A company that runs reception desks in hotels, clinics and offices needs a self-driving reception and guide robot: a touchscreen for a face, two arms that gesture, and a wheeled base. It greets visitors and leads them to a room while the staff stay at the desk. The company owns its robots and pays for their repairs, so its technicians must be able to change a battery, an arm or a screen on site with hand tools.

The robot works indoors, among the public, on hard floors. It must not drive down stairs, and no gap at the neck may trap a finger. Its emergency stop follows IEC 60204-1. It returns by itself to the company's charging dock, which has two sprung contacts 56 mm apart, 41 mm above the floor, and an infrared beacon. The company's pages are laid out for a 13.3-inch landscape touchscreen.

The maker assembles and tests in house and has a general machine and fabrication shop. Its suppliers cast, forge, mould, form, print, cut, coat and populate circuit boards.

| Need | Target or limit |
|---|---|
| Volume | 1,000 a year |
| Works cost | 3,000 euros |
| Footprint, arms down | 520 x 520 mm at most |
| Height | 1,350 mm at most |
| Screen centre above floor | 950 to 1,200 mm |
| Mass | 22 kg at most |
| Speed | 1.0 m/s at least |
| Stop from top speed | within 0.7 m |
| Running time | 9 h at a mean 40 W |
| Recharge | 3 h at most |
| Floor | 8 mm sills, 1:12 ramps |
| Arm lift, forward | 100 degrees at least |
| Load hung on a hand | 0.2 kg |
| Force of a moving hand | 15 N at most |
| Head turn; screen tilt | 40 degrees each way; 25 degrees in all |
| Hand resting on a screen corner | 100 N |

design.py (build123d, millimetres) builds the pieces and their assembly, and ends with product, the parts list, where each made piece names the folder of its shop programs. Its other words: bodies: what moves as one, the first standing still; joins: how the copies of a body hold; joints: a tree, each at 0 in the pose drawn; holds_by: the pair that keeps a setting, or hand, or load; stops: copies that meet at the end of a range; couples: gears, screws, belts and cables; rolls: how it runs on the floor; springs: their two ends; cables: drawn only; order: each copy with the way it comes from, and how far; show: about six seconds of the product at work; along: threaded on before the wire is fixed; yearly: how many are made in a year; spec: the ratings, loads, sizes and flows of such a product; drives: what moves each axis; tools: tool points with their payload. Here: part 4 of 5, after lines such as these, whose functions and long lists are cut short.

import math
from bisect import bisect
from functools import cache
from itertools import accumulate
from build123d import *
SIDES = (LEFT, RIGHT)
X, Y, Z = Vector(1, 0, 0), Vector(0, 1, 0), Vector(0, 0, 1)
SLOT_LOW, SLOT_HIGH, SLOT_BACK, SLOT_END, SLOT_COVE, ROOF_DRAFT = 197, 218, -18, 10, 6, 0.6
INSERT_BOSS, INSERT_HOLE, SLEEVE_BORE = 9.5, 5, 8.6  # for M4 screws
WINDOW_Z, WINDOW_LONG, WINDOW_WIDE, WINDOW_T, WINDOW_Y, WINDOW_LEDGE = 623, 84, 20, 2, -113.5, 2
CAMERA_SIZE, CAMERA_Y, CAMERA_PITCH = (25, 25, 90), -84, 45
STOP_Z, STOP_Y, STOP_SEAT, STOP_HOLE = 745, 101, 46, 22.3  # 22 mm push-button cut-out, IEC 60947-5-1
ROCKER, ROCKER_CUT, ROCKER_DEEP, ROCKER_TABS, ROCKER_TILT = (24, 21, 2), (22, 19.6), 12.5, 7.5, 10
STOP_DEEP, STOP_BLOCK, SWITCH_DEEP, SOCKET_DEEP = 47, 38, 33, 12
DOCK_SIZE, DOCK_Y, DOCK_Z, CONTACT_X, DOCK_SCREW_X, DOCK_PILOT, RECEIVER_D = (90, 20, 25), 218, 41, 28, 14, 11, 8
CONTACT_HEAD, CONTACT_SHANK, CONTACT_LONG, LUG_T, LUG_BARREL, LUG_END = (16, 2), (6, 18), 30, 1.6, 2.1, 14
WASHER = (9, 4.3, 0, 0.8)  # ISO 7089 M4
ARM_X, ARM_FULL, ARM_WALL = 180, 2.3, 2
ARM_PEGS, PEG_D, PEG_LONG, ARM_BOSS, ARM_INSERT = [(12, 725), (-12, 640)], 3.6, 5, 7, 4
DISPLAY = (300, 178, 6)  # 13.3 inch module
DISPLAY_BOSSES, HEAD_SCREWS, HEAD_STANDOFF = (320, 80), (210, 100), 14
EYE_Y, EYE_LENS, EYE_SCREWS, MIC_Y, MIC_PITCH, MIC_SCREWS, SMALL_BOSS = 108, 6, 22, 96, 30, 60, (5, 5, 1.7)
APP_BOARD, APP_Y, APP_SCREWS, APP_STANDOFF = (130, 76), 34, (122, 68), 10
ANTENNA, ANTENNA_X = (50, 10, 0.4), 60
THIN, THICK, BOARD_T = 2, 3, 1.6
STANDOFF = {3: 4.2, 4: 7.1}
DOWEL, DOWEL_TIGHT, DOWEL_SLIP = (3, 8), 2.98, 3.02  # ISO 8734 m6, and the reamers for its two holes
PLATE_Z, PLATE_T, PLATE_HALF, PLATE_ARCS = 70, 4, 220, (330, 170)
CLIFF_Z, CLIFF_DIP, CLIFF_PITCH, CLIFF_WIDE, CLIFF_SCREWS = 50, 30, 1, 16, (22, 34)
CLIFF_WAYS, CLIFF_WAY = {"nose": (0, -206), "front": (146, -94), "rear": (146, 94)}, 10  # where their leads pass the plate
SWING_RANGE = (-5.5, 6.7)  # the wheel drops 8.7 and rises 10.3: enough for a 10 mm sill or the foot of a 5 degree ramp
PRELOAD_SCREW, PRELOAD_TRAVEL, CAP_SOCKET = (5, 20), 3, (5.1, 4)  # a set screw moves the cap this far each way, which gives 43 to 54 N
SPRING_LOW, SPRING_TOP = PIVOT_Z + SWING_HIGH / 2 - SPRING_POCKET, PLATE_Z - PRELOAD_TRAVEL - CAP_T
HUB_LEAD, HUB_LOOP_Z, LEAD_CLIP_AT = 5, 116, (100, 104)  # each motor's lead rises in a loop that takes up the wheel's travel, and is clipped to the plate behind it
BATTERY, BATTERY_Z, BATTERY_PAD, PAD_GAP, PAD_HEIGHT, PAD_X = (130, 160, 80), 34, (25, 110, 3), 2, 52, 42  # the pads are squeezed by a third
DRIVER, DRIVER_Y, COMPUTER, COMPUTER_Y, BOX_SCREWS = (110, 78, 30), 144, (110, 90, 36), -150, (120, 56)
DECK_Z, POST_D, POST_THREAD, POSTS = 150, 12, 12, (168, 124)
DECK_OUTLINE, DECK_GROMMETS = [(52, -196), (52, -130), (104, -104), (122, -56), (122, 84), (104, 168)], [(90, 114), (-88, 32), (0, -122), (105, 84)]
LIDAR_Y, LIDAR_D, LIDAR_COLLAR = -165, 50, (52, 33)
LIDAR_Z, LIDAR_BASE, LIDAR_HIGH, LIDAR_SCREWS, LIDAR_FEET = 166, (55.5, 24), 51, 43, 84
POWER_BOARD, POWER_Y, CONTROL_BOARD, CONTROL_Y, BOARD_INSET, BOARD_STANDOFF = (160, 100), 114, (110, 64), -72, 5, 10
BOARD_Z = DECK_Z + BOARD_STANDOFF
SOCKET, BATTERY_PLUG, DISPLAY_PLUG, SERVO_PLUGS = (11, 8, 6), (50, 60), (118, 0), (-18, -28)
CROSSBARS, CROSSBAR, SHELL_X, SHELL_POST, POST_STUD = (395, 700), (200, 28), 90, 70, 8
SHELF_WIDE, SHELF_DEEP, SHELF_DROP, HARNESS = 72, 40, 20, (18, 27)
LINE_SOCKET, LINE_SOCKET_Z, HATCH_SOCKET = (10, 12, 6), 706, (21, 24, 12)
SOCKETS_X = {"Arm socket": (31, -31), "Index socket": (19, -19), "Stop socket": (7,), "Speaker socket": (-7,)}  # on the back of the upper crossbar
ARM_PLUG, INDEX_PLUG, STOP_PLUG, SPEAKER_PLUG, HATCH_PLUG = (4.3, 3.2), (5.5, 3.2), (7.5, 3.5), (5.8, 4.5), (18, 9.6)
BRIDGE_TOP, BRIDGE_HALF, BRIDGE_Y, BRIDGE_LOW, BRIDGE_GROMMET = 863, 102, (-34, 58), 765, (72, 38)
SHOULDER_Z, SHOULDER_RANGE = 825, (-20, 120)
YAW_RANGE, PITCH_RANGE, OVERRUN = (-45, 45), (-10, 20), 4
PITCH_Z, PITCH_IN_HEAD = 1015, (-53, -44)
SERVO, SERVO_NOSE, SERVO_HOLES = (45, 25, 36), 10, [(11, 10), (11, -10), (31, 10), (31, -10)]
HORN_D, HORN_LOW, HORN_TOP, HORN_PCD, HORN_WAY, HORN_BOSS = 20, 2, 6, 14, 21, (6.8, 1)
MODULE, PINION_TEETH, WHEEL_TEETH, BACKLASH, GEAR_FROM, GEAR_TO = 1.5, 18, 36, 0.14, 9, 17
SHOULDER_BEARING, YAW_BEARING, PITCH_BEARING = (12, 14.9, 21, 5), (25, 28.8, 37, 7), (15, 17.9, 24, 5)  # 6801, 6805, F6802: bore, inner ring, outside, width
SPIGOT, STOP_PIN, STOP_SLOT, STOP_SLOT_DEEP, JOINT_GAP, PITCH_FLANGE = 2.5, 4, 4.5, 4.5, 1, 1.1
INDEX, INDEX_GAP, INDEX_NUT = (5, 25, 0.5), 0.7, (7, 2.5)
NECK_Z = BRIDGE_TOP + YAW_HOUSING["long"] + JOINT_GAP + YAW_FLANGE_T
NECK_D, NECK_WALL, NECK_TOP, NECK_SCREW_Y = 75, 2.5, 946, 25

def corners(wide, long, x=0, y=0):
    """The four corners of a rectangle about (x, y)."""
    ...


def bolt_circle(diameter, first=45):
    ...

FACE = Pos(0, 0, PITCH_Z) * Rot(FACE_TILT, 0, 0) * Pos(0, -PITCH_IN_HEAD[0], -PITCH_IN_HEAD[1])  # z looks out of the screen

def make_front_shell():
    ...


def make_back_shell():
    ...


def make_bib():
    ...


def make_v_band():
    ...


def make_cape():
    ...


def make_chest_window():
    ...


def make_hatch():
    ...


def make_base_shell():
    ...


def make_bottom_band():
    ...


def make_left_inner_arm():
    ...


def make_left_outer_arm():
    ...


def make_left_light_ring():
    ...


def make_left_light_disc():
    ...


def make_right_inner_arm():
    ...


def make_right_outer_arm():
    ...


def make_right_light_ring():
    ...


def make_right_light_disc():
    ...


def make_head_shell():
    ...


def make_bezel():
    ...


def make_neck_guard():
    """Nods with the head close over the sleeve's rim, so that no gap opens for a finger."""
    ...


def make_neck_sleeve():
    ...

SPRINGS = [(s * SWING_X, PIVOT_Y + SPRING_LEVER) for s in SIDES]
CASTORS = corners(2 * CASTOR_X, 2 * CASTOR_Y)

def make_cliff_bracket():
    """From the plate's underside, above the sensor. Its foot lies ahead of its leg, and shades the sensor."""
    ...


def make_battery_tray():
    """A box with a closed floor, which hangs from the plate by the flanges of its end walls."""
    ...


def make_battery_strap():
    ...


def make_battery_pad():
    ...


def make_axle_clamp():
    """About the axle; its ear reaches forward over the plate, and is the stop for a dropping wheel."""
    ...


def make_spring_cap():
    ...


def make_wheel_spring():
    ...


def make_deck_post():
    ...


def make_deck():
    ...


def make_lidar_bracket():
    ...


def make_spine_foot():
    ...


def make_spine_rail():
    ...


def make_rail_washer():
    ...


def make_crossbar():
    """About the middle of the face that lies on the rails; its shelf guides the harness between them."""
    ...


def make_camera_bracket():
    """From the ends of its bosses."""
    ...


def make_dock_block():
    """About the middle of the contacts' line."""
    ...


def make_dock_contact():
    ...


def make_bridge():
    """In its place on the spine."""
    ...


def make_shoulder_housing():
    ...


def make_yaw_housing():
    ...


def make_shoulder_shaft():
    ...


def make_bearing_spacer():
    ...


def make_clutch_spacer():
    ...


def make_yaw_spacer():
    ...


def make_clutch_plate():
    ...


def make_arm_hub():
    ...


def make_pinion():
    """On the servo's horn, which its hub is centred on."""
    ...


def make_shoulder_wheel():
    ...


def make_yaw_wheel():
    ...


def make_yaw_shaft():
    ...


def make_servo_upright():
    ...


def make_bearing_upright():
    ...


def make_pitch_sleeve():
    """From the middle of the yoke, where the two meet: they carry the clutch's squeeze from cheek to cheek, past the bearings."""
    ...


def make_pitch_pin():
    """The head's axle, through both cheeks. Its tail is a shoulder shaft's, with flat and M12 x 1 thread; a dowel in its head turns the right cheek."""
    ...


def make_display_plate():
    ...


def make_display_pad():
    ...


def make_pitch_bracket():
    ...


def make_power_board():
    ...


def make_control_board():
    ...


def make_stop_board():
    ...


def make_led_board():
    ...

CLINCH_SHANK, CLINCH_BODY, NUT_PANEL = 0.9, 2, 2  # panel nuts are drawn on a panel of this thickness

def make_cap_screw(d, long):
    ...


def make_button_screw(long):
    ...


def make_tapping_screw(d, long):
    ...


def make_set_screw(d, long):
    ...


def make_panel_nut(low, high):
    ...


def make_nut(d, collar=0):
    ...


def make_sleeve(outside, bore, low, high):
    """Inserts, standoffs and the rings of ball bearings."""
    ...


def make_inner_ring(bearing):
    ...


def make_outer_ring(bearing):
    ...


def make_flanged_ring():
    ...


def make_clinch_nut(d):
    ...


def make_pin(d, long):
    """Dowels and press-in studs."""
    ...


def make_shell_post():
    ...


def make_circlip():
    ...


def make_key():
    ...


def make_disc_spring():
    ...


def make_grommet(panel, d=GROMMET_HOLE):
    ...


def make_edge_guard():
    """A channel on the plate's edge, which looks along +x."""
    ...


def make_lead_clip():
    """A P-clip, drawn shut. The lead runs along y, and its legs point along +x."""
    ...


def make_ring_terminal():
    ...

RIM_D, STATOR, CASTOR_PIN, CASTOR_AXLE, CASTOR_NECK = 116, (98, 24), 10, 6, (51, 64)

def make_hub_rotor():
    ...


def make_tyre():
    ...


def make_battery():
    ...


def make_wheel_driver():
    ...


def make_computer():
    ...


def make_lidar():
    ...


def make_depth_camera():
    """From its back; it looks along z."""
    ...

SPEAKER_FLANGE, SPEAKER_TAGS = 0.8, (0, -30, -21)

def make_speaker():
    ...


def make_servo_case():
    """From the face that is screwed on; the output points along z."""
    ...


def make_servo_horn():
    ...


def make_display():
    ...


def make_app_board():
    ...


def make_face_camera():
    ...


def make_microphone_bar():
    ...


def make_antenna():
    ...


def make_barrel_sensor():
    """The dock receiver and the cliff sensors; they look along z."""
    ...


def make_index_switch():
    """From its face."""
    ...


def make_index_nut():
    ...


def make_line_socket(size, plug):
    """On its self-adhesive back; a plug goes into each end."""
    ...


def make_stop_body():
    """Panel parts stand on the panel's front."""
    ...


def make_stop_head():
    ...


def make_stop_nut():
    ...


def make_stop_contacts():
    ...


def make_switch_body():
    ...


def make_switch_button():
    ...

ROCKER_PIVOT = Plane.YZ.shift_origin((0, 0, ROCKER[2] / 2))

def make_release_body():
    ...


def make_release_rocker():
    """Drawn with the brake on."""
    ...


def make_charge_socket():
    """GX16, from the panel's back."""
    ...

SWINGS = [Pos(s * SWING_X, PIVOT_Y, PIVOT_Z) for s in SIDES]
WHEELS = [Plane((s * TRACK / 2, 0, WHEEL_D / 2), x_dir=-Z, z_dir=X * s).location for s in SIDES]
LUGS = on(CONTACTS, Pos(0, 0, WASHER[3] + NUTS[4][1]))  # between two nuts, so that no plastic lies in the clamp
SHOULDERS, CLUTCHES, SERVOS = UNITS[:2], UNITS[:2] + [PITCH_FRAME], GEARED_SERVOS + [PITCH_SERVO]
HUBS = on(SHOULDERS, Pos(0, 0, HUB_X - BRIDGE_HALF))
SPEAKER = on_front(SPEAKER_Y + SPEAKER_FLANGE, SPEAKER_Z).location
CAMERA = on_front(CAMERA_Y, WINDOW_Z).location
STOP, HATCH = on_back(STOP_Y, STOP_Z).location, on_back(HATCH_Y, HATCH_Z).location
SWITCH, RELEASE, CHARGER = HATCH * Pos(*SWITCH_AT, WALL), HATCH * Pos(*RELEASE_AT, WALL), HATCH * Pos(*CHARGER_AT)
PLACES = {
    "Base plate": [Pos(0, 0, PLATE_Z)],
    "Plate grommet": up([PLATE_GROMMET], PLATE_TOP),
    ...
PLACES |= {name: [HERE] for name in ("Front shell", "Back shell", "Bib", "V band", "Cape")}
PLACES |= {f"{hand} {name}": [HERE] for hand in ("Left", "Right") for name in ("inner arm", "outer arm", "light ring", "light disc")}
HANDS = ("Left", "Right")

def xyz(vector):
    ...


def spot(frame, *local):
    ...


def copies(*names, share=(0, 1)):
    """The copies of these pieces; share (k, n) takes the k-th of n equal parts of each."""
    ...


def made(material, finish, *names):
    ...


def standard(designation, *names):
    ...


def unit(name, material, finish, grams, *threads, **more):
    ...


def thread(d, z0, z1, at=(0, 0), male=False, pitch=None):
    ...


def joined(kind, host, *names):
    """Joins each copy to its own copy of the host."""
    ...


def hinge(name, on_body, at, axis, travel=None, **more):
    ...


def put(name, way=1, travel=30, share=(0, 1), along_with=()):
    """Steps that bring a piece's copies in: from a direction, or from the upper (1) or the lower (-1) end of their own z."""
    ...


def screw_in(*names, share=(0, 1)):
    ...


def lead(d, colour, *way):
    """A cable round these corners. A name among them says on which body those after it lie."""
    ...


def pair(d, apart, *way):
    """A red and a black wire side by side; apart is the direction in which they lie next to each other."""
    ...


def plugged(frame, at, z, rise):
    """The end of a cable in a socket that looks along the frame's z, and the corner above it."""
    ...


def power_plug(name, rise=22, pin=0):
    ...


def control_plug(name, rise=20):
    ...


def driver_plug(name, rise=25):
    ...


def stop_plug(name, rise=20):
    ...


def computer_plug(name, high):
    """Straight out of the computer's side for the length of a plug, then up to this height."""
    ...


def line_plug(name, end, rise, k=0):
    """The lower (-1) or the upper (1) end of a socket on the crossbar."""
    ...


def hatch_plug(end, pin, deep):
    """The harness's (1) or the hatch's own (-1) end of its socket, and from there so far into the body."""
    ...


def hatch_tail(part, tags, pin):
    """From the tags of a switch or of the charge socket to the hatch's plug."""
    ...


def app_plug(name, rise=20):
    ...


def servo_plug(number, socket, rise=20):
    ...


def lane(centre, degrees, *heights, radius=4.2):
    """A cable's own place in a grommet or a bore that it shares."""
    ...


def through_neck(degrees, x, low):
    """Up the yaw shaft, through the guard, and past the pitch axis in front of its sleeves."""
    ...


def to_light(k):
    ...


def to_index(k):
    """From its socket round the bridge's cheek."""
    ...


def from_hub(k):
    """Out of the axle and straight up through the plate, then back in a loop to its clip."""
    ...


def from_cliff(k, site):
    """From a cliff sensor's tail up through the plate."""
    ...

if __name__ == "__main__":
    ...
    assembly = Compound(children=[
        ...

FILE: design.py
        *[place * make_hub_rotor() for place in PLACES["Hub rotor"]],  # Hub rotor
        *[place * make_tyre() for place in PLACES["Tyre"]],  # Tyre
        *[place * make_axle_clamp() for place in PLACES["Axle clamp"]],  # Axle clamp
        *[place * make_cap_screw(6, 30) for place in PLACES["Clamp screw"]],  # Clamp screw
        *[place * make_set_screw(*PRELOAD_SCREW) for place in PLACES["Spring screw"]],  # Spring screw
        *[place * make_nut(5) for place in PLACES["Spring nut"]],  # Spring nut
        *[place * make_wheel_spring() for place in PLACES["Wheel spring"]],  # Wheel spring
        *[place * make_spring_cap() for place in PLACES["Spring cap"]],  # Spring cap
        *[place * make_edge_guard() for place in PLACES["Edge guard"]],  # Edge guard
        *[place * make_lead_clip() for place in PLACES["Lead clip"]],  # Lead clip
        *[place * make_sleeve(*WASHER) for place in PLACES["Clip washer"]],  # Clip washer
        *[place * make_cap_screw(4, 8) for place in PLACES["Clip screw"]],  # Clip screw
        PLACES["Battery tray"][0] * make_battery_tray(),  # Battery tray-1
        *[place * make_cap_screw(4, 6) for place in PLACES["Tray screw"]],  # Tray screw
        PLACES["Battery"][0] * make_battery(),  # Battery-1
        *[place * make_battery_pad() for place in PLACES["Battery pad"]],  # Battery pad
        PLACES["Battery strap"][0] * make_battery_strap(),  # Battery strap-1
        *[place * make_cap_screw(4, 6) for place in PLACES["Strap screw"]],  # Strap screw
        PLACES["Wheel driver"][0] * make_wheel_driver(),  # Wheel driver-1
        PLACES["Navigation computer"][0] * make_computer(),  # Navigation computer-1
        *[place * make_cap_screw(4, 6) for place in PLACES["Box screw"]],  # Box screw
        PLACES["Bottom band"][0] * make_bottom_band(),  # Bottom band-1
        *[place * make_tapping_screw(2.9, 13) for place in PLACES["Band screw"]],  # Band screw
        PLACES["Dock block"][0] * make_dock_block(),  # Dock block-1
        *[place * make_tapping_screw(2.9, 13) for place in PLACES["Dock screw"]],  # Dock screw
        *[place * make_dock_contact() for place in PLACES["Dock contact"]],  # Dock contact
        *[place * make_sleeve(*WASHER) for place in PLACES["Contact washer"]],  # Contact washer
        *[place * make_nut(4) for place in PLACES["Contact nut"]],  # Contact nut
        *[place * make_ring_terminal() for place in PLACES["Ring terminal"]],  # Ring terminal
        *[place * make_nut(4) for place in PLACES["Terminal nut"]],  # Terminal nut
        PLACES["Dock receiver"][0] * make_barrel_sensor(),  # Dock receiver-1
        *[place * make_cliff_bracket() for place in PLACES["Cliff bracket"]],  # Cliff bracket
        *[place * make_cap_screw(4, 6) for place in PLACES["Cliff screw"]],  # Cliff screw
        *[place * make_barrel_sensor() for place in PLACES["Cliff sensor"]],  # Cliff sensor
        *[place * make_nut(8) for place in PLACES["Cliff nut"]],  # Cliff nut
        *[place * make_grommet(PLATE_T, CLIFF_WAY) for place in PLACES["Cliff grommet"]],  # Cliff grommet
        *[place * make_deck_post() for place in PLACES["Deck post"]],  # Deck post
        *[place * make_cap_screw(5, 12) for place in PLACES["Post screw"]],  # Post screw
        PLACES["Deck"][0] * make_deck(),  # Deck-1
        *[place * make_cap_screw(5, 12) for place in PLACES["Deck screw"]],  # Deck screw
        *[place * make_clinch_nut(4) for place in PLACES["Deck nut"]],  # Deck nut
        *[place * make_grommet(THICK) for place in PLACES["Deck grommet"]],  # Deck grommet
        *[place * make_sleeve(STANDOFF[3], 3, 0, BOARD_STANDOFF) for place in PLACES["Board standoff"]],  # Board standoff
        PLACES["Power board"][0] * make_power_board(),  # Power board-1
        PLACES["Control board"][0] * make_control_board(),  # Control board-1
        PLACES["Stop board"][0] * make_stop_board(),  # Stop board-1
        *[place * make_cap_screw(3, 6) for place in PLACES["Board screw"]],  # Board screw
        PLACES["Lidar bracket"][0] * make_lidar_bracket(),  # Lidar bracket-1
        PLACES["Lidar"][0] * make_lidar(),  # Lidar-1
        *[place * make_cap_screw(2.5, 6) for place in PLACES["Lidar screw"]],  # Lidar screw
        *[place * make_cap_screw(4, 8) for place in PLACES["Lidar bracket screw"]],  # Lidar bracket screw
        PLACES["Base shell"][0] * make_base_shell(),  # Base shell-1
        *[place * make_cap_screw(4, 10) for place in PLACES["Base screw"]],  # Base screw
        PLACES["Spine foot"][0] * make_spine_foot(),  # Spine foot-1
        *[place * make_clinch_nut(5) for place in PLACES["Foot nut"]],  # Foot nut
        *[place * make_cap_screw(4, 10) for place in PLACES["Foot screw"]],  # Foot screw
        *[place * make_spine_rail() for place in PLACES["Spine rail"]],  # Spine rail
        *[place * make_cap_screw(5, 12) for place in PLACES["Rail end screw"]],  # Rail end screw
        *[place * make_rail_washer() for place in PLACES["Rail washer"]],  # Rail washer
        *[place * make_cap_screw(5, 30) for place in PLACES["Rail bolt"]],  # Rail bolt
        *[place * make_crossbar() for place in PLACES["Crossbar"]],  # Crossbar
        *[place * make_clinch_nut(5) for place in PLACES["Crossbar nut"]],  # Crossbar nut
        *[place * make_grommet(THICK) for place in PLACES["Crossbar grommet"]],  # Crossbar grommet
        *[place * make_cap_screw(5, 30) for place in PLACES["Crossbar bolt"]],  # Crossbar bolt
        *[place * make_line_socket(LINE_SOCKET, ARM_PLUG) for place in PLACES["Arm socket"]],  # Arm socket
        *[place * make_line_socket(LINE_SOCKET, INDEX_PLUG) for place in PLACES["Index socket"]],  # Index socket
        PLACES["Stop socket"][0] * make_line_socket(LINE_SOCKET, STOP_PLUG),  # Stop socket-1
        PLACES["Speaker socket"][0] * make_line_socket(LINE_SOCKET, SPEAKER_PLUG),  # Speaker socket-1
        PLACES["Bridge"][0] * make_bridge(),  # Bridge-1
        PLACES["Bridge grommet"][0] * make_grommet(THICK),  # Bridge grommet-1
        *[place * make_cap_screw(5, 12) for place in PLACES["Bridge screw"]],  # Bridge screw
        *[place * make_servo_case() for place in PLACES["Servo case"]],  # Servo case
        *[place * make_servo_horn() for place in PLACES["Servo horn"]],  # Servo horn
        *[place * make_cap_screw(2.5, 8) for place in PLACES["Servo screw"]],  # Servo screw
        *[place * make_pinion() for place in PLACES["Pinion"]],  # Pinion
        *[place * make_cap_screw(3, 16) for place in PLACES["Pinion screw"]],  # Pinion screw
        *[place * make_shoulder_housing() for place in PLACES["Shoulder housing"]],  # Shoulder housing
        PLACES["Yaw housing"][0] * make_yaw_housing(),  # Yaw housing-1
        *[place * make_cap_screw(3, 8) for place in PLACES["Housing screw"]],  # Housing screw
        *[place * make_outer_ring(SHOULDER_BEARING) for place in PLACES["Shoulder outer ring"]],  # Shoulder outer ring
        *[place * make_inner_ring(SHOULDER_BEARING) for place in PLACES["Shoulder inner ring"]],  # Shoulder inner ring
        *[place * make_bearing_spacer() for place in PLACES["Bearing spacer"]],  # Bearing spacer
        *[place * make_shoulder_shaft() for place in PLACES["Shoulder shaft"]],  # Shoulder shaft
        *[place * make_clutch_spacer() for place in PLACES["Clutch spacer"]],  # Clutch spacer
        *[place * make_clutch_plate() for place in PLACES["Clutch plate"]],  # Clutch plate
        *[place * make_shoulder_wheel() for place in PLACES["Shoulder wheel"]],  # Shoulder wheel
        *[place * make_disc_spring() for place in PLACES["Disc spring"]],  # Disc spring
        *[place * make_nut(12) for place in PLACES["Clutch nut"]],  # Clutch nut
        *[place * make_nut(12) for place in PLACES["Clutch lock nut"]],  # Clutch lock nut
        *[place * make_index_switch() for place in PLACES["Index switch"]],  # Index switch
        *[place * make_index_nut() for place in PLACES["Index nut"]],  # Index nut
        *[place * make_arm_hub() for place in PLACES["Arm hub"]],  # Arm hub
        *[place * make_set_screw(4, 12) for place in PLACES["Hub set screw"]],  # Hub set screw
        *[place * make_pin(STOP_PIN, 18) for place in PLACES["Shoulder stop pin"]],  # Shoulder stop pin
        *[place * make_cap_screw(3, 14) for place in PLACES["Hub screw"]],  # Hub screw
        *[place * make_sleeve(ARM_INSERT, 3, -6, 0) for place in PLACES["Hub insert"]],  # Hub insert
        *[place * make_sleeve(ARM_INSERT, 3, -6, 0) for place in PLACES["Light insert"]],  # Light insert
        *[place * make_led_board() for place in PLACES["LED board"]],  # LED board
        *[place * make_cap_screw(3, 14) for place in PLACES["Light screw"]],  # Light screw
        *[place * make_outer_ring(YAW_BEARING) for place in PLACES["Yaw outer ring"]],  # Yaw outer ring
        *[place * make_inner_ring(YAW_BEARING) for place in PLACES["Yaw inner ring"]],  # Yaw inner ring
        PLACES["Yaw shaft"][0] * make_yaw_shaft(),  # Yaw shaft-1
        PLACES["Yaw stop pin"][0] * make_pin(STOP_PIN, 12),  # Yaw stop pin-1
        PLACES["Yaw spacer"][0] * make_yaw_spacer(),  # Yaw spacer-1
        PLACES["Yaw key"][0] * make_key(),  # Yaw key-1
        PLACES["Yaw wheel"][0] * make_yaw_wheel(),  # Yaw wheel-1
        PLACES["Yaw circlip"][0] * make_circlip(),  # Yaw circlip-1
        PLACES["Neck sleeve"][0] * make_neck_sleeve(),  # Neck sleeve-1
        *[place * make_cap_screw(3, 8) for place in PLACES["Sleeve screw"]],  # Sleeve screw
        PLACES["Servo upright"][0] * make_servo_upright(),  # Servo upright-1
        PLACES["Bearing upright"][0] * make_bearing_upright(),  # Bearing upright-1
        *[place * make_cap_screw(4, 10) for place in PLACES["Yoke screw"]],  # Yoke screw
        *[place * make_flanged_ring() for place in PLACES["Pitch outer ring"]],  # Pitch outer ring
        *[place * make_inner_ring(PITCH_BEARING) for place in PLACES["Pitch inner ring"]],  # Pitch inner ring
        *[place * make_pitch_sleeve() for place in PLACES["Pitch sleeve"]],  # Pitch sleeve
        PLACES["Pitch pin"][0] * make_pitch_pin(),  # Pitch pin-1
        PLACES["Pitch dowel"][0] * make_pin(*DOWEL),  # Pitch dowel-1
        PLACES["Pitch stop nut"][0] * make_clinch_nut(5),  # Pitch stop nut-1
        PLACES["Pitch stop screw"][0] * make_cap_screw(5, 8),  # Pitch stop screw-1
        PLACES["Pitch bracket"][0] * make_pitch_bracket(),  # Pitch bracket-1
        *[place * make_pin(4, 12) for place in PLACES["Bracket stud"]],  # Bracket stud
        *[place * make_nut(4, collar=1.8) for place in PLACES["Bracket nut"]],  # Bracket nut
        PLACES["Display plate"][0] * make_display_plate(),  # Display plate-1
        *[place * make_display_pad() for place in PLACES["Display pad"]],  # Display pad
        *[place * make_tapping_screw(2.9, 9.5) for place in PLACES["Display screw"]],  # Display screw
        PLACES["Display"][0] * make_display(),  # Display-1
        PLACES["Bezel"][0] * make_bezel(),  # Bezel-1
        PLACES["Face camera"][0] * make_face_camera(),  # Face camera-1
        PLACES["Microphone bar"][0] * make_microphone_bar(),  # Microphone bar-1
        *[place * make_tapping_screw(2.2, 6.5) for place in PLACES["Sensor screw"]],  # Sensor screw
        *[place * make_antenna() for place in PLACES["Antenna"]],  # Antenna
        *[place * make_sleeve(STANDOFF[3], 3, 0, APP_STANDOFF) for place in PLACES["Application standoff"]],  # Application standoff
        PLACES["Application board"][0] * make_app_board(),  # Application board-1
        *[place * make_cap_screw(3, 6) for place in PLACES["Application screw"]],  # Application screw
        *[place * make_sleeve(STANDOFF[4], 4, 0, HEAD_STANDOFF) for place in PLACES["Head standoff"]],  # Head standoff
        PLACES["Neck guard"][0] * make_neck_guard(),  # Neck guard-1
        *[place * make_tapping_screw(2.9, 8) for place in PLACES["Guard screw"]],  # Guard screw
        PLACES["Head shell"][0] * make_head_shell(),  # Head shell-1
        *[place * make_button_screw(10) for place in PLACES["Head screw"]],  # Head screw
        *[place * make_tapping_screw(2.9, 9.5) for place in PLACES["Front panel screw"]],  # Front panel screw
        PLACES["Chest window"][0] * make_chest_window(),  # Chest window-1
        PLACES["Speaker"][0] * make_speaker(),  # Speaker-1
        *[place * make_tapping_screw(2.9, 6.5) for place in PLACES["Speaker screw"]],  # Speaker screw
        PLACES["Depth camera"][0] * make_depth_camera(),  # Depth camera-1
        PLACES["Camera bracket"][0] * make_camera_bracket(),  # Camera bracket-1
        *[place * make_cap_screw(3, 6) for place in PLACES["Camera screw"]],  # Camera screw
        *[place * make_tapping_screw(2.9, 9.5) for place in PLACES["Camera bracket screw"]],  # Camera bracket screw
        *[place * make_sleeve(INSERT_HOLE, 4, -8, 0) for place in PLACES["Shell insert"]],  # Shell insert
        *[place * make_shell_post() for place in PLACES["Front post"]],  # Front post
        *[place * make_shell_post() for place in PLACES["Back post"]],  # Back post
        *[place * make_button_screw(10) for place in PLACES["Back screw"]],  # Back screw
        *[place * make_tapping_screw(2.9, 9.5) for place in PLACES["Cape screw"]],  # Cape screw
        PLACES["Stop body"][0] * make_stop_body(),  # Stop body-1
        PLACES["Stop head"][0] * make_stop_head(),  # Stop head-1
        PLACES["Stop nut"][0] * make_stop_nut(),  # Stop nut-1
        PLACES["Stop contacts"][0] * make_stop_contacts(),  # Stop contacts-1
        PLACES["Hatch"][0] * make_hatch(),  # Hatch-1
        *[place * make_tapping_screw(2.9, 9.5) for place in PLACES["Hatch screw"]],  # Hatch screw
        PLACES["Switch body"][0] * make_switch_body(),  # Switch body-1
        PLACES["Switch button"][0] * make_switch_button(),  # Switch button-1
        PLACES["Switch nut"][0] * make_panel_nut(-NUT_PANEL - 3, -NUT_PANEL),  # Switch nut-1
        PLACES["Charge socket"][0] * make_charge_socket(),  # Charge socket-1
        PLACES["Socket nut"][0] * make_panel_nut(NUT_PANEL, NUT_PANEL + 2),  # Socket nut-1
        PLACES["Release body"][0] * make_release_body(),  # Release body-1
        PLACES["Release rocker"][0] * make_release_rocker(),  # Release rocker-1
        PLACES["Hatch socket"][0] * make_line_socket(HATCH_SOCKET, HATCH_PLUG),  # Hatch socket-1
        PLACES["Front shell"][0] * make_front_shell(),  # Front shell-1
        PLACES["Back shell"][0] * make_back_shell(),  # Back shell-1
        PLACES["Bib"][0] * make_bib(),  # Bib-1
        PLACES["V band"][0] * make_v_band(),  # V band-1
        PLACES["Cape"][0] * make_cape(),  # Cape-1
        PLACES["Left inner arm"][0] * make_left_inner_arm(),  # Left inner arm-1
        PLACES["Left outer arm"][0] * make_left_outer_arm(),  # Left outer arm-1
        PLACES["Left light ring"][0] * make_left_light_ring(),  # Left light ring-1
        PLACES["Left light disc"][0] * make_left_light_disc(),  # Left light disc-1
        PLACES["Right inner arm"][0] * make_right_inner_arm(),  # Right inner arm-1
        PLACES["Right outer arm"][0] * make_right_outer_arm(),  # Right outer arm-1
        PLACES["Right light ring"][0] * make_right_light_ring(),  # Right light ring-1
        PLACES["Right light disc"][0] * make_right_light_disc(),  # Right light disc-1
    ])

WHITE, BLACK, BARE = "white plastic", "#1a1a1a plastic", "aluminium"
HUB_MOTOR = "brushless hub motor 140 x 43 with tyre, 24 V 100 W, 5 N m peak, 1024-line encoder"
CASTOR = "twin-wheel swivel castor 50 mm, M10 stem, 30 kg"
BUS_SERVO = "serial bus servo 45 x 25 x 36, 12 V 2.7 A, 1:345 metal gears, 4.9 N m stall, 12-bit magnetic encoder"
STOP_BUTTON = "emergency stop button 22 mm, 40 mm head, twist release, 2 NC"
POWER_BUTTON = "panel push button 16 mm, momentary, flush, 3 A"
RELEASE_SWITCH = "rectangular snap-in rocker switch 21 x 24, for a 3 mm panel, 2-pole, 10 A"
GX_SOCKET = "GX aviation connector, 16 mm panel socket, 2 pins, 125 V, 7 A"
INDEX_SWITCH = "inductive proximity switch M5 x 0.5, 25 long, 1.5 mm range, 5 V, with two nuts"
FLANGED_BEARING = "flanged ball bearing F6802ZZ, 15 x 24 x 5"
SHELL_SPACER = unit("male-female hexagon standoff M4 x 70 + 8, 7 across flats, aluminium", "aluminium", BARE, 8, thread(4, 0, -POST_STUD, male=True), thread(4, SHELL_POST, SHELL_POST - 10))
GROMMET = unit("nylon snap-in grommet for a 20 mm hole, 17 mm bore, 3 mm panel", "PA6", BLACK, 0.9, flexible=True)
SMALL_DOWEL = unit("hardened dowel ISO 8734, 3 m6 x 8", "hardened steel, 60 HRC", "steel", 0.44)
ARM_PIECES = ("Shoulder shaft", "Shoulder inner ring", "Bearing spacer", "Clutch spacer", "Arm hub", "Hub set screw", "Shoulder stop pin", "Hub screw", "Hub insert", "Light insert", "LED board", "Light screw")
CLUTCH_PIECES = ("Clutch plate", "Shoulder wheel", "Disc spring", "Clutch nut", "Clutch lock nut")  # the third set is the head's
PINIONS = ("left pinion", "right pinion", "yaw pinion", "pitch pinion")
GEAR_WHEELS = {"left shoulder": "Shoulder wheel-1", "right shoulder": "Shoulder wheel-2", "neck": "Yaw wheel-1", "head": "Shoulder wheel-3"}
POWER_WAY, DATA_WAY, LIDAR_WAY, STOP_WAY = DECK_GROMMETS
POWER_LANE, DATA_LANE = HARNESS, (-HARNESS[0], HARNESS[1])
DOCK_LEADS = LUGS[0].position.Y - LUG_BARREL
UNDER_DECK, OVER_DECK, SPINE_LOW, SPINE_TOP = DECK_Z - 19, BOARD_Z + 22, CROSSBARS[0] - 80, CROSSBARS[1]
STOP_BIGHT = STOP_Z - 150  # the stop button's lead hangs this low, so that it is plugged in with the back shell held 200 off

product = {
    "name": "Reception robot",
    "yearly": 1000,
    "pieces": {
        **made("ABS", WHITE, "Front shell", "Back shell", "Base shell", "Hatch", "Head shell", "Neck sleeve", "Neck guard", *(f"{hand} {name}" for hand in HANDS for name in ("inner arm", "outer arm", "light disc"))),
        **made("ABS", BLACK, "Bottom band", "Bib", "V band", "Cape", "Bezel"),
        **made("PC", "#20e0e8 plastic", "Left light ring", "Right light ring"),
        **made("acrylic", "#101014 plastic", "Chest window"),  # smoked, not opaque: the depth camera looks through it
        **made("aluminium 6061-T6", BARE, "Base plate", "Swing arm", "Axle clamp", "Spring cap", "Deck post", "Shoulder housing", "Yaw housing", "Yaw shaft", "Arm hub", "Bearing spacer", "Clutch spacer", "Yaw spacer",
               "Yaw wheel", "Rail washer", "Pitch sleeve"),
        **made("aluminium 5052-H32", BARE, "Battery tray", "Battery strap", "Deck", "Lidar bracket", "Spine foot", "Crossbar", "Camera bracket", "Bridge", "Servo upright", "Bearing upright", "Display plate", "Pitch bracket",
               "Cliff bracket"),
        **made("aluminium 6063-T6", BARE, "Spine rail"),
        **made("mild steel S235", "zinc steel", "Pivot fork"),
        **made("stainless steel 303", "stainless steel", "Pivot pin", "Pitch pin", "Shoulder shaft"),
        **made("stainless steel 304", "stainless steel", "Clutch plate"),
        **made("spring steel", "blackened steel", "Wheel spring"),
        **made("brass C360", "brass", "Pinion"),
        **made("brass C360", "nickel", "Dock contact"),
        **made("acetal (POM)", WHITE, "Shoulder wheel"),
        **made("acetal (POM)", BLACK, "Dock block"),
        **made("foam", "dark grey plastic", "Battery pad", "Display pad"),
        **made("FR4", "green plastic", "Power board", "Control board", "Stop board", "LED board"),
        **standard("ISO4762 M2.5x6", "Lidar screw"),
        **standard("ISO4762 M2.5x8", "Servo screw"),
        **standard("ISO4762 M3x6", "Board screw", "Application screw", "Camera screw"),
        **standard("ISO4762 M3x8", "Housing screw", "Sleeve screw"),
        **standard("ISO4762 M3x14", "Hub screw", "Light screw"),
        **standard("ISO4762 M3x16", "Pinion screw"),
        **standard("ISO4762 M4x6", "Tray screw", "Strap screw", "Box screw", "Cliff screw"),
        **standard("ISO4762 M4x8", "Fork screw", "Lidar bracket screw", "Clip screw"),
        **standard("ISO4762 M4x10", "Base screw", "Foot screw", "Yoke screw"),
        **standard("ISO4762 M5x8", "Pitch stop screw"),
        **standard("ISO4762 M5x12", "Post screw", "Deck screw", "Rail end screw", "Bridge screw"),
        **standard("ISO4762 M5x30", "Rail bolt", "Crossbar bolt"),
        **standard("ISO4762 M6x30", "Clamp screw"),
        **standard("ISO7380 M4x10", "Head screw", "Back screw"),

        **standard("ISO4026 M4x12", "Hub set screw"),
        **standard("ISO4026 M5x20", "Spring screw"),
        **standard("TAPPING 2.2x6.5", "Sensor screw"),
        **standard("TAPPING 2.9x6.5", "Speaker screw"),
        **standard("TAPPING 2.9x8", "Guard screw"),
        **standard("TAPPING 2.9x9.5", "Display screw", "Front panel screw", "Cape screw", "Camera bracket screw", "Hatch screw"),
        **standard("TAPPING 2.9x13", "Band screw", "Dock screw"),
        **standard("ISO7089 M4", "Contact washer", "Clip washer"),
        **standard("ISO4032 M4", "Contact nut", "Terminal nut"),
        **standard("ISO10511 M4", "Bracket nut"),
        **standard("ISO7040 M10", "Castor nut"),
        **standard("ISO4035 M5", "Spring nut"),
        **standard("ISO4035 M8x1", "Cliff nut"),
        **standard("ISO4035 M12x1", "Clutch nut", "Clutch lock nut"),
        **standard("CLINCH M4", "Deck nut"),
        **standard("CLINCH M5", "Foot nut", "Crossbar nut", "Pitch stop nut"),
        **standard("STANDOFF M3x10", "Board standoff", "Application standoff"),
        **standard("STANDOFF M4x14", "Head standoff"),
        **standard("STUD M4x12", "Bracket stud"),
        **standard("INSERT M3x6", "Hub insert", "Light insert"),
        **standard("INSERT M4x8", "Shell insert"),
        **standard("DIN6799 7", "Pivot clip"),
        **standard("FOOT 10x3", "Buffer"),
        **standard("BEARING 6801", "Shoulder outer ring", "Shoulder inner ring"),
        **standard("BEARING 6805", "Yaw outer ring", "Yaw inner ring"),
        "Pitch outer ring": unit(FLANGED_BEARING, "bearing steel", "steel", 5.2),
        "Pitch inner ring": unit(FLANGED_BEARING, "bearing steel", "steel", 2.7),
        "Pivot bush": unit("flanged plain bush 8 x 10 x 7.5, flange 15, plastic", "plastic", "dark grey plastic", 0.45),
        "Disc spring": unit("clutch disc spring 25 x 12.2 x 0.7, DIN 2093 series C, fitted 0.95 high at 590 N", "spring steel", "blackened steel", 2.05),
        "Yaw circlip": unit("shaft circlip DIN 471 25 x 1.2, groove 23.9 x 1.3", "spring steel", "blackened steel", 1.8, flexible=True),
        "Shoulder stop pin": unit("hardened dowel ISO 8734, 4 m6 x 18", "hardened steel, 60 HRC", "steel", 1.77),
        "Yaw stop pin": unit("hardened dowel ISO 8734, 4 m6 x 12", "hardened steel, 60 HRC", "steel", 1.18),
        "Fork dowel": SMALL_DOWEL,
        "Pitch dowel": SMALL_DOWEL,
        "Yaw key": unit("parallel key DIN6885 A 5 x 5 x 12, steel C45", "steel C45", "steel", 2.1),
        "Front post": SHELL_SPACER,
        "Back post": SHELL_SPACER,
        "Plate grommet": unit("nylon snap-in grommet for a 20 mm hole, 17 mm bore, 4 mm panel", "PA6", BLACK, 1, flexible=True),
        "Deck grommet": GROMMET,
        "Crossbar grommet": GROMMET,
        "Bridge grommet": GROMMET,
        "Cliff grommet": unit("nylon snap-in grommet for a 10 mm hole, 7 mm bore, 4 mm panel", "PA6", BLACK, 0.3, flexible=True),
        "Edge guard": unit("adhesive-lined edge strip for a 4 mm panel, 46 long, nylon", "PA6", BLACK, 0.7, flexible=True),
        "Lead clip": unit("nylon P-clip 5 mm, 10 wide, M4", "PA6", BLACK, 0.6, flexible=True),
        "Ring terminal": unit("bare ring terminal 2.5 mm2, M4", "copper, tinned", "tin", 1.2),
        "Hub stator": unit(HUB_MOTOR, "steel", "steel", 950),
        "Hub rotor": unit(HUB_MOTOR, "aluminium", "dark grey paint", 700),
        "Tyre": unit(HUB_MOTOR, "rubber", "black rubber", 220),
        "Castor stem": unit(CASTOR, "steel", "zinc steel", 32, thread(10, PLATE_Z, PLATE_Z + 17, male=True)),
        "Castor fork": unit(CASTOR, "zinc", "dark grey paint", 45),
        "Castor wheel": unit(CASTOR, "polyurethane", "dark grey plastic", 60),
        "Servo case": unit(BUS_SERVO, "PA6-GF30", BLACK, 52, *(thread(2.5, 0, -6, at) for at in SERVO_HOLES)),
        "Servo horn": unit(BUS_SERVO, "aluminium", BARE, 4, *(thread(3, HORN_TOP, HORN_LOW, xyz(at)[:2]) for at in bolt_circle(HORN_PCD))),
        "Battery": unit("lithium-ion battery pack 7S6P, 25.2 V 18 Ah, 30 A, with protection board and thermistor", "lithium-ion cells", "#2060c0 plastic", 2200),
        "Wheel driver": unit("dual brushless servo driver 24 V, 2 x 15 A, CAN, 24 V quick-stop and bridge-enable inputs, finned aluminium case", "aluminium", "dark grey paint", 220),
        "Navigation computer": unit("fanless navigation computer 12 V 10 W, finned aluminium case", "aluminium", "dark grey paint", 260),
        "Lidar": unit("time-of-flight lidar scanner, 360 degrees, 40 m, 5 V 2 W, USB", "PC", "#101014 plastic", 105, *(thread(2.5, 0, 5, at) for at in corners(LIDAR_SCREWS, LIDAR_SCREWS))),
        "Depth camera": unit("colour and depth camera 90 x 25 x 25, 5 V 2 W, USB", "aluminium", "dark grey paint", 72, *(thread(3, 0, 5, (0, s * CAMERA_PITCH / 2)) for s in SIDES)),
        "Speaker": unit("3 inch loudspeaker with a square four-hole flange, 4 ohm 10 W", "zinc steel", "blackened steel", 177),
        "Display": unit("13.3 inch touch display with bonded cover glass, 1920 x 1080, eDP, 12 V 6 W", "glass", "#060608 plastic", 480),
        "Application board": unit("Android application board 130 x 76 with heat sink, amplifier, accelerometer, Wi-Fi and 4G, 12 V 6 W", "FR4", "green plastic", 85),
        "Face camera": unit("wide-angle camera module, 5 V 0.5 W, USB", "FR4", BLACK, 4),
        "Microphone bar": unit("linear array of four microphones, 5 V 0.3 W, USB", "FR4", BLACK, 6),
        "Antenna": unit("self-adhesive flexible antenna 50 x 10 with coaxial lead", "polyimide", BLACK, 1),
        "Dock receiver": unit("infrared docking receiver, M8 barrel, 38 kHz, 5 V", "PC", "#301018 plastic", 2, thread(8, 0, DOCK_SIZE[1], male=True)),
        "Cliff sensor": unit("infrared time-of-flight cliff sensor, M8 x 1 barrel, 8 degree beam, 200 mm range, 10 ms, 5 V", "PC", "#301018 plastic", 2, thread(8, 0, DOCK_SIZE[1], male=True, pitch=CLIFF_PITCH)),
        "Index switch": unit(INDEX_SWITCH, "stainless steel 304", "stainless steel", 2.5, thread(INDEX[0], 0, INDEX[1], male=True, pitch=INDEX[2])),
        "Index nut": unit(INDEX_SWITCH, "stainless steel 304", "stainless steel", 0.45, thread(INDEX[0], 0, INDEX_NUT[1], pitch=INDEX[2])),
        "Arm socket": unit("in-line socket for two keyed 2-way plugs of 1.25 mm pitch, 1 A, self-adhesive", "PA6", WHITE, 0.7),
        "Index socket": unit("in-line socket for two keyed 3-way plugs of 1.25 mm pitch, 1 A, self-adhesive", "PA6", WHITE, 0.7),
        "Stop socket": unit("in-line socket for two keyed 4-way plugs of 1.5 mm pitch, 1 A, self-adhesive", "PA6", WHITE, 0.7),
        "Speaker socket": unit("in-line socket for two keyed 2-way plugs of 2 mm pitch, 2 A, self-adhesive", "PA6", WHITE, 0.7),
        "Hatch socket": unit("in-line socket for two keyed, latching 8-way plugs of 4.2 mm pitch, 9 A, self-adhesive", "PA6", WHITE, 4),
        "Stop body": unit(STOP_BUTTON, "pa6", "yellow plastic", 14, thread(22, -13, -0.5, male=True, pitch=1.5)),
        "Stop head": unit(STOP_BUTTON, "pa6", "red plastic", 14),
        "Stop nut": unit(STOP_BUTTON, "pa6", "grey plastic", 4, thread(22, -NUT_PANEL, -NUT_PANEL - 6, pitch=1.5)),
        "Stop contacts": unit(STOP_BUTTON, "pa6", "grey plastic", 28),
        "Switch body": unit(POWER_BUTTON, "stainless steel 304", "stainless steel", 13.7, thread(16, 0, -15, male=True, pitch=1)),
        "Switch button": unit(POWER_BUTTON, "stainless steel 304", "stainless steel", 2.3),
        "Switch nut": unit(POWER_BUTTON, "nickel brass", "nickel", 2.4, thread(16, -NUT_PANEL, -NUT_PANEL - 3, pitch=1)),
        "Release body": unit(RELEASE_SWITCH, "PA6", BLACK, 4.9),
        "Release rocker": unit(RELEASE_SWITCH, "PA6", BLACK, 1.6),
        "Charge socket": unit(GX_SOCKET, "zinc alloy, nickel plated", "nickel", 11.7, thread(16, 0, 11.5, male=True, pitch=1)),
        "Socket nut": unit(GX_SOCKET, "brass, nickel plated", "nickel", 1.4, thread(16, NUT_PANEL, NUT_PANEL + 2, pitch=1)),
    },
    "bodies": {
        "frame": ["Base plate-1"],
        **{f"{hand.lower()} swing": copies("Swing arm", "Pivot bush", "Hub stator", "Axle clamp", "Clamp screw", share=(k, 2)) for k, hand in enumerate(HANDS)},
        **{f"{hand.lower()} wheel": copies("Hub rotor", "Tyre", share=(k, 2)) for k, hand in enumerate(HANDS)},
        **{f"castor {k + 1}": [f"Castor fork-{k + 1}"] for k in range(4)},
        **{f"castor wheel {k + 1}": [f"Castor wheel-{k + 1}"] for k in range(4)},
        # Only friction holds a shoulder wheel to its arm, or to the head: it slips near 2.5 N m, which is 1.3 at the servo. An arm then finds its zero again at its index switch,
        # and the head by the application board's accelerometer
        **{f"{hand.lower()} shoulder": copies(*ARM_PIECES, share=(k, 2)) + copies(*CLUTCH_PIECES, share=(k, 3)) + copies(*(name for name in PLACES if name.startswith(hand))) for k, hand in enumerate(HANDS)},
        **{name: copies("Pinion", "Pinion screw", "Servo horn", share=(k, 4)) for k, name in enumerate(PINIONS)},
        "neck": copies("Yaw shaft", "Yaw inner ring", "Yaw stop pin", "Yaw spacer", "Yaw key", "Yaw wheel", "Yaw circlip", "Neck sleeve", "Sleeve screw", "Servo upright", "Bearing upright", "Yoke screw")
        + copies("Pitch outer ring", "Pitch stop nut", "Pitch stop screw") + copies("Servo case", "Servo screw", share=(3, 4)),
        "head": copies("Pitch inner ring", "Pitch sleeve", "Pitch pin", "Pitch dowel", "Neck guard", "Guard screw", "Pitch bracket", "Bracket stud", "Bracket nut", "Display plate", "Display screw", "Display", "Bezel",
                       "Display pad", "Face camera", "Microphone bar", "Sensor screw", "Antenna", "Application standoff", "Application board", "Application screw", "Head standoff", "Head shell", "Head screw")
        + copies(*CLUTCH_PIECES, share=(2, 3)),
        "stop button": ["Stop head-1"],
        "power button": ["Switch button-1"],
        "brake release": ["Release rocker-1"],
    },
    # Screws and plain nuts that clamp metal in the drives, the suspension and the spine are also set with medium thread-locker
    "joins": [
        *joined("press", "Swing arm", "Pivot bush"),
        *joined("press", "Base plate", "Fork dowel"),
        *joined("press", "Deck", "Deck nut", "Board standoff"),
        *joined("press", "Spine foot", "Foot nut"),
        *joined("press", "Crossbar", "Crossbar nut"),
        *joined("press", "Shoulder housing", "Shoulder outer ring"),
        *([f"Shoulder inner ring-{2 * k}", f"Shoulder shaft-{k}", "press"] for k in (1, 2)),
        *joined("press", "Arm hub", "Shoulder stop pin"),
        *joined("press", "Yaw housing", "Yaw outer ring"),
        ["Yaw inner ring-2", "Yaw shaft-1", "press"],
        *joined("press", "Yaw shaft", "Yaw stop pin"),
        *joined("press", "Bearing upright", "Pitch stop nut"),
        ["Pitch outer ring-1", "Servo upright-1", "press"],
        ["Pitch outer ring-2", "Bearing upright-1", "press"],
        *joined("press", "Pitch pin", "Pitch dowel"),
        *joined("press", "Display plate", "Bracket stud", "Application standoff", "Head standoff"),
        *joined("press", "Front shell", "Shell insert"),
        *([copy, f"{hand} {half} arm-1", "press"] for k, hand in enumerate(HANDS) for name, half in (("Hub insert", "outer"), ("Light insert", "inner")) for copy in copies(name, share=(k, 2))),
        *joined("snap", "Base plate", "Plate grommet", "Cliff grommet"),
        *joined("snap", "Deck", "Deck grommet"),
        *joined("snap", "Crossbar", "Crossbar grommet"),
        *joined("snap", "Bridge", "Bridge grommet"),
        *joined("snap", "Pivot pin", "Pivot clip"),
        *joined("snap", "Yaw shaft", "Yaw circlip"),
        *joined("snap", "Hatch", "Release body"),
        *joined("clamp", "Axle clamp", "Hub stator"),
        # Antennas, pads, sockets, edge guards and buffers are self-adhesive; the light discs sit on dabs of soft adhesive, and pull off for service
        *joined("glue", "Front shell", "Chest window"),
        *joined("glue", "Front shell", "V band"),  # above its screws, double-sided tape fills the gap under each leg up to the shoulder
        *joined("glue", "Bezel", "Antenna"),
        *joined("glue", "Display plate", "Display pad"),
        *([pad, "Battery tray-1" if k else "Battery strap-1", "glue"] for k, pad in enumerate(copies("Battery pad"))),
        *([socket, "Crossbar-2", "glue"] for socket in copies(*SOCKETS_X)),
        *joined("glue", "Hatch", "Hatch socket"),
        *([f"{hand} light disc-1", f"{hand} light ring-1", "glue"] for hand in HANDS),
        *joined("glue", "Base plate", "Buffer", "Edge guard"),
    ],
    "joints": [
        # The swings are the sprung suspension: a wheel hangs below the castors over a dip as well as when the robot is lifted
        *(hinge(f"{hand.lower()} swing", "frame", at.position, X, SWING_RANGE, lifted=True) for hand, at in zip(HANDS, SWINGS)),
        *(hinge(f"{hand.lower()} wheel", f"{hand.lower()} swing", at.position, X) for hand, at in zip(HANDS, WHEELS)),
        *(hinge(f"castor {k + 1}", "frame", (x, y, CASTOR_NECK[1]), Z) for k, (x, y) in enumerate(CASTORS)),
        *(hinge(f"castor wheel {k + 1}", f"castor {k + 1}", at.position, X) for k, at in enumerate(PLACES["Castor wheel"])),
        *(hinge(f"{hand.lower()} shoulder", "frame", at.position, -X, SHOULDER_RANGE) for hand, at in zip(HANDS, HUBS)),
        hinge("neck", "frame", (0, 0, NECK_Z), Z, YAW_RANGE),
        hinge("head", "neck", (0, 0, PITCH_Z), -X, PITCH_RANGE),
        *(hinge(name, body, at.position, axis) for name, body, at, axis in zip(PINIONS, ("frame", "frame", "frame", "neck"), SERVOS, (-X, -X, Z, -X))),
        # The stop button latches until its head is twisted, and the power button springs back; only their push is listed
        {"name": "stop button", "type": "slide", "on": "frame", "moves": "stop button", "at": xyz(STOP.position), "axis": xyz(-Y), "range": [0, 5], "holds_by": ["Stop head-1", "Stop body-1"]},
        {"name": "power button", "type": "slide", "on": "frame", "moves": "power button", "at": xyz(SWITCH.position), "axis": xyz(-Y), "range": [0, 2.5], "holds_by": ["Switch button-1", "Switch body-1"]},
        hinge("brake release", "frame", spot(RELEASE, *ROCKER_PIVOT.origin), Plane(RELEASE).x_dir, (0, 2 * ROCKER_TILT), holds_by=["Release rocker-1", "Release body-1"]),
    ],
    # The ranges of shoulders, neck and head are the controller's; their hard stops lie OVERRUN beyond each end.
    "stops": [{"joint": f"{hand.lower()} swing", "at": end, "between": [f"{piece}-{k + 1}", f"Buffer-{2 * k + buffer}"]}
              for k, hand in enumerate(HANDS) for end, piece, buffer in zip(SWING_RANGE, ("Axle clamp", "Swing arm"), (1, 2))],
    "couples": [{"follows": name, "drive": joint, "ratio": -WHEEL_TEETH / PINION_TEETH, "between": [f"Pinion-{k + 1}", wheel]}
                for k, (name, (joint, wheel)) in enumerate(zip(PINIONS, GEAR_WHEELS.items()))],
    "springs": [{"copy": f"Wheel spring-{k + 1}", "from": [f"{hand.lower()} swing", [*at, SPRING_LOW]], "to": ["frame", [*at, SPRING_TOP]]} for k, (hand, at) in enumerate(zip(HANDS, SPRINGS))],
    # It also steers, and turns on the spot, by driving its two wheels at different speeds; only straight travel is listed
    "rolls": {"along": xyz(-Y), "wheels": [["left wheel", "Tyre-1"], ["right wheel", "Tyre-2"], *([f"castor wheel {k}", f"Castor wheel-{k}"] for k in (1, 2, 3, 4))]},
    "drives": [
        *({"joint": f"{hand.lower()} wheel", "by": [f"Hub stator-{k + 1}", f"Hub rotor-{k + 1}"], "rated": 2, "peak": 5, "speed": 984, "brake": False} for k, hand in enumerate(HANDS)),
        *({"joint": f"{hand.lower()} shoulder", "by": [f"Servo case-{k + 1}", f"Servo horn-{k + 1}"], "rated": 2, "peak": 2.5, "speed": 60, "brake": False} for k, hand in enumerate(HANDS)),  # the clutch sets the peak
        {"joint": "neck", "by": ["Servo case-3", "Servo horn-3"], "rated": 2, "peak": 5, "speed": 60, "brake": False},  # the servo's torque limit sets the peak
        {"joint": "head", "by": ["Servo case-4", "Servo horn-4"], "rated": 2, "peak": 2.5, "speed": 40, "brake": False},  # the clutch sets the peak
    ],
    "tools": [{"on": f"{hand} outer arm-1", "at": [s * ARM_X, -150, 530], "payload_kg": 0.2} for s, hand in zip(SIDES, HANDS)],
    # Supply rails, all on the power board; only plugs of the same voltage and sense fit each other's sockets:
    #   BATT   25.2 V, 18 Ah pack through a 25 A fuse; charged at 7 A from the dock contacts or the GX16 socket, each through a diode and with a divider that reports it.
    #   MAIN   25.2 V, 4 A, through relay K1 (16 A). The power button pulls it in, and a latch on the stop board holds it. At the next press, or when the pack runs low,
    #          the controller has both computers shut down, and only then lets the latch go. A press of 7 s does so without software.
    #   DRIVE  25.2 V, 20 A, through relay K2 (35 A), whose coil the stop board feeds.
    #   12 V, 5 A from MAIN: navigation computer, and application board with display. 5 V, 3 A from MAIN: control board, light rings and the small sensors.
    #   12 V, 2 x 5 A from DRIVE, through a transistor: the arms' and the neck's servo bus. At peak torque a shoulder or the pitch takes 0.8 A, and the yaw 1.5 A.
    #   Ground is bonded to the chassis at one plated screw hole of the power board.
    # Stop board, on two channels and without software: the stop button, the brake release, the controller's 0.2 s watchdog or a charger in the GX16 socket cuts the servos' supply
    #   and opens the wheel driver's quick-stop input at once. The driver brakes at 1.5 m/s2, in 0.8 s at most. At 1.2 s one timer disables its bridge and drops K2; at 1.4 s the other
    #   drops the brake relay, which shorts the motors' rectified windings, as it does whenever the robot is off: it then creeps at 0.1 m/s on a 1:12 ramp.
    #   The rocker on the hatch opens that short, so that staff can roll the robot away, on, off or flat. A welded K2 shows in the driver's voltage on CAN.
    # Speed limits: 0.4 m/s on the cliff sensors alone, from which it stops in 73 mm, 50 ms of delay included; 1.2 m/s, and 540 mm, only over floor that the depth camera,
    #   which sees it from 0.63 to 3 m ahead, has found whole; 0.1 m/s in reverse.
    #   On ramps 0.6 m/s, and 0.3 m/s on the cliff sensors alone: the control board's tilt sensor then has the driver's quick stop set to 0.75 m/s2 over CAN, which still takes 0.8 s at most.
    # Hub motors (7 A peak each, with Hall sensors and encoder): wheel driver on DRIVE, one lead each, commanded over CAN by the control board.
    # Servos, each with its own driver and encoder: arm bus to the left and on to the right one; neck bus to the yaw and on to the pitch one.
    # Lidar, depth camera and control board: USB to the navigation computer, which has Ethernet to the application board.
    # Display, face camera, microphones, antennas and speaker: application board. No holding brakes, no fans.
    # Dock receiver, six cliff sensors, two index switches and the light rings: control board. Each arm's own lead goes through its shaft with its plug on.
    # A cable is drawn as one sheath, without its plugs, its slack for service, or the ties that hang the harness from the crossbars' shelves
    "cables": [
        *pair(3.6, Y, *plugged(PLACES["Battery"][0], BATTERY_PLUG, BATTERY[2] - 8, 22), *lane(POWER_WAY, 285, UNDER_DECK - 3, OVER_DECK + 7), *power_plug("battery", 27.4)[::-1]),
        *pair(3, Y, *driver_plug("power"), *lane(POWER_WAY, 180, UNDER_DECK - 1, OVER_DECK + 7), *power_plug("wheels", 27.4)[::-1]),
        *(lead(3, colour, spot(at, LUG_END - 4, 0, LUG_BARREL), (s * 3, DOCK_LEADS, DOCK_Z), (s * 3, DOCK_LEADS, UNDER_DECK), *lane(POWER_WAY, 60 - 25 * s, UNDER_DECK, OVER_DECK), *power_plug("dock", 20.4, -2.5 * s)[::-1])
          for s, at, colour in zip(SIDES, LUGS, ("red", "black"))),
        *(lead(HUB_LEAD, "black", *from_hub(k), *driver_plug(hand.lower(), 19)[::-1]) for k, hand in enumerate(HANDS)),
        lead(3, "grey", *driver_plug("bus"), *lane(DATA_WAY, 20, UNDER_DECK + 6, OVER_DECK), (-66, -28, OVER_DECK), *control_plug("driver")[::-1]),
        lead(3, "grey", spot(PLACES["Dock receiver"][0], 0, 0, -3), (0, 194, DOCK_Z), (0, 194, UNDER_DECK + 10), *lane(DATA_WAY, 75, UNDER_DECK + 10, OVER_DECK + 4), (-72, -26, OVER_DECK + 4), *control_plug("dock", 24)[::-1]),
        *(lead(2.5, "grey", *from_cliff(k, site), *way, *control_plug(f"{HANDS[k].lower()} {site} cliff", 24)[::-1]) for k, s in enumerate(SIDES) for site, way in (
            ("nose", [(s * 64, COMPUTER_Y, z) for z in (UNDER_DECK - 11, OVER_DECK + 4)]),
            ("front", [(s * 96, -122, OVER_DECK + 4)]),
            ("rear", [(s * 108, 40, UNDER_DECK + 12), *lane(LIDAR_WAY, 90 - 90 * s, UNDER_DECK + 12, OVER_DECK + 4)]))),
        lead(4.5, "black", *power_plug("stop", 38), *stop_plug("power", 38)[::-1]),
        lead(3, "grey", *control_plug("stop"), *stop_plug("control")[::-1]),
        lead(2.5, "yellow", *driver_plug("stop", 18), *lane(STOP_WAY, 300, UNDER_DECK - 8, OVER_DECK), *stop_plug("driver")[::-1]),
        lead(6, "black", *driver_plug("phases", 31), *lane(STOP_WAY, 120, UNDER_DECK + 5, OVER_DECK + 10, radius=3), *stop_plug("phases", 30.4)[::-1]),
        lead(4, "black", *computer_plug("power", UNDER_DECK - 6), *lane(DATA_WAY, 145, UNDER_DECK - 6, OVER_DECK + 8), *power_plug("computer", 28)[::-1]),
        lead(4, "grey", *control_plug("power"), (-26, 50, OVER_DECK), *power_plug("control", 20)[::-1]),
        lead(3, "black", (0, LIDAR_Y + LIDAR_BASE[0] / 2 - 4, LIDAR_Z + LIDAR_BASE[1] / 2), *lane(LIDAR_WAY, 270, LIDAR_Z + LIDAR_BASE[1] / 2, UNDER_DECK - 6, radius=4), *computer_plug("lidar", UNDER_DECK - 6)[::-1]),
        lead(3, "black", *control_plug("computer"), *lane(LIDAR_WAY, 90, OVER_DECK, UNDER_DECK), *computer_plug("control", UNDER_DECK)[::-1]),
        lead(4, "black", *computer_plug("camera", UNDER_DECK + 6), *lane(DATA_WAY, 310, UNDER_DECK + 6, SLOT_HIGH + 20), *lane(DATA_LANE, 135, SPINE_LOW, CROSSBARS[0] + 45), (0, CAMERA_Y - CAMERA_SIZE[1] / 2, WINDOW_Z - 110),
             spot(CAMERA, 0, 5 - CAMERA_SIZE[2] / 2, CAMERA_SIZE[1] / 2)),
        lead(5, "blue", *computer_plug("head", UNDER_DECK + 1), *lane(DATA_WAY, 230, UNDER_DECK + 1, SLOT_HIGH + 10), (-55, 40, SLOT_HIGH + 28), *lane(DATA_LANE, 45, SPINE_LOW + 20, SPINE_TOP + 10),
             *through_neck(135, -14, SHOULDER_Z - 30), *app_plug("network", 24)[::-1]),
        lead(4, "red", *power_plug("head"), *lane(POWER_LANE, 225, SPINE_LOW, SPINE_TOP + 10), *through_neck(315, 14, SHOULDER_Z - 30), *app_plug("power", 24)[::-1]),
        *pair(1.5, X, *line_plug("Speaker", 1, 50), *through_neck(225, 0, SHOULDER_Z - 40), *app_plug("speaker", 24)[::-1]),
        *pair(1.5, X, spot(SPEAKER, *SPEAKER_TAGS), spot(SPEAKER, *SPEAKER_TAGS) + Y * 88, (0, 20, SPINE_TOP - 10), *line_plug("Speaker", -1, 14)[::-1]),
        lead(3, "yellow", *stop_plug("button"), (100, 25, SLOT_HIGH + 10), (70, 45, SPINE_LOW - 45), *lane(POWER_LANE, 105, SPINE_LOW, SPINE_TOP + 26), *line_plug("Stop", 1, 18)[::-1]),
        lead(3, "yellow", *line_plug("Stop", -1, 14), (5, 58, SPINE_TOP - 10), (5, 58, STOP_BIGHT), (5, 84, STOP_BIGHT), spot(STOP, -5, -35, 8 - STOP_DEEP), spot(STOP, -5, 6 - STOP_BLOCK / 2, 8 - STOP_DEEP)),
        lead(5, "grey", *stop_plug("hatch", 60), (45, 58, SPINE_LOW), *hatch_plug(1, 4, 48)[::-1]),
        *pair(2.6, -X, *power_plug("socket"), (30, 62, SPINE_LOW), *hatch_plug(1, -5, 38)[::-1]),
        lead(2, "grey", *hatch_tail(SWITCH, SWITCH_DEEP, 6)),
        lead(3.5, "black", *hatch_tail(RELEASE, ROCKER_DEEP + ROCKER_TABS, 1)),
        *pair(2.6, Z, *hatch_tail(CHARGER, SOCKET_DEEP, -5)),
        lead(4, "black", *power_plug("arms"), *lane(POWER_LANE, 35, SPINE_LOW, SPINE_TOP), (40, 42, SPINE_TOP + 25), *servo_plug(0, 1, 26)[::-1]),
        lead(3, "black", *servo_plug(0, 0), *servo_plug(1, 0)[::-1]),
        lead(4, "black", *power_plug("neck"), *lane(POWER_LANE, 315, SPINE_LOW, SPINE_TOP + 15), (34, 35, SPINE_TOP + 45), *lane(BRIDGE_GROMMET, 30, SHOULDER_Z - 35, BRIDGE_TOP - SERVO_PLUGS[1]), servo_plug(2, 1)[0]),
        lead(3, "black", servo_plug(2, 0)[0], *lane(BRIDGE_GROMMET, 150, BRIDGE_TOP - SERVO_PLUGS[0], SHOULDER_Z - 15), (25, 36, SHOULDER_Z - 15), *lane((0, 0), 45, SHOULDER_Z - 15), "neck", *lane((0, 0), 45, NECK_Z + 8),
             (7, -2, NECK_TOP), *servo_plug(3, 0, 26)[::-1]),
        *(wire for k, hand in enumerate(HANDS)
          for wire in pair(1, Y, *control_plug(f"{hand.lower()} ring"), (SIDES[k] * 10, -10, OVER_DECK), *lane(DATA_LANE, 270 + 40 * SIDES[k], SPINE_LOW - 30, SPINE_TOP - 10), *line_plug("Arm", -1, 14, k)[::-1])),
        *(wire for k in range(2) for wire in pair(1, Y, *to_light(k))),
        *(lead(2, "grey", *control_plug(f"{hand.lower()} index", 24), (way[0], -8, OVER_DECK + 4), *lane(way, 0, SPINE_LOW - 30, SPINE_TOP - 8, radius=0), *line_plug("Index", -1, 12, k)[::-1])
          for k, (hand, way) in enumerate(zip(HANDS, (POWER_LANE, DATA_LANE)))),
        *(lead(2, "grey", *to_index(k)) for k in range(2)),
        lead(2, "grey", "head", *plugged(FACE, DISPLAY_PLUG, 3 - DISPLAY[2], -31), *app_plug("display", 13.4)[::-1]),
        lead(2, "black", "head", *plugged(FACE, (0, EYE_Y), -SMALL_BOSS[1] - BOARD_T, -27), *app_plug("camera", 13)[::-1]),
        lead(2, "black", "head", *plugged(FACE, (1.5 * MIC_PITCH, MIC_Y), -SMALL_BOSS[1] - BOARD_T, -12), *app_plug("microphones", 13)[::-1]),
        *(lead(1.2, "black", "head", *plugged(FACE, (s * (ANTENNA_X - 20), EYE_Y), -ANTENNA[2], -32), *app_plug(hand.lower(), 12)[::-1]) for s, hand in zip(SIDES, HANDS)),
    ],
    # The harness is plugged into the deck's boards and laid up the rails before the base shell comes down. Switches, charge socket and speaker get their own plugged leads on the bench.
    # Those of the index switches, the arms and the speaker are mated on the upper crossbar, from the open back; the stop button's there too, with the back shell held off; the hatch's outside its window.
    # For service: the battery drops out below with its tray, on 150 mm of slack in its lead; head shell, hatch, back and front come off by their own screws, and the base shell then slides up the spine.
    "order": [
        *put("Base plate"), *put("Plate grommet"), *put("Cliff grommet"), *put("Fork dowel"), *put("Pivot fork"), *screw_in("Fork screw"), *put("Buffer", -1),
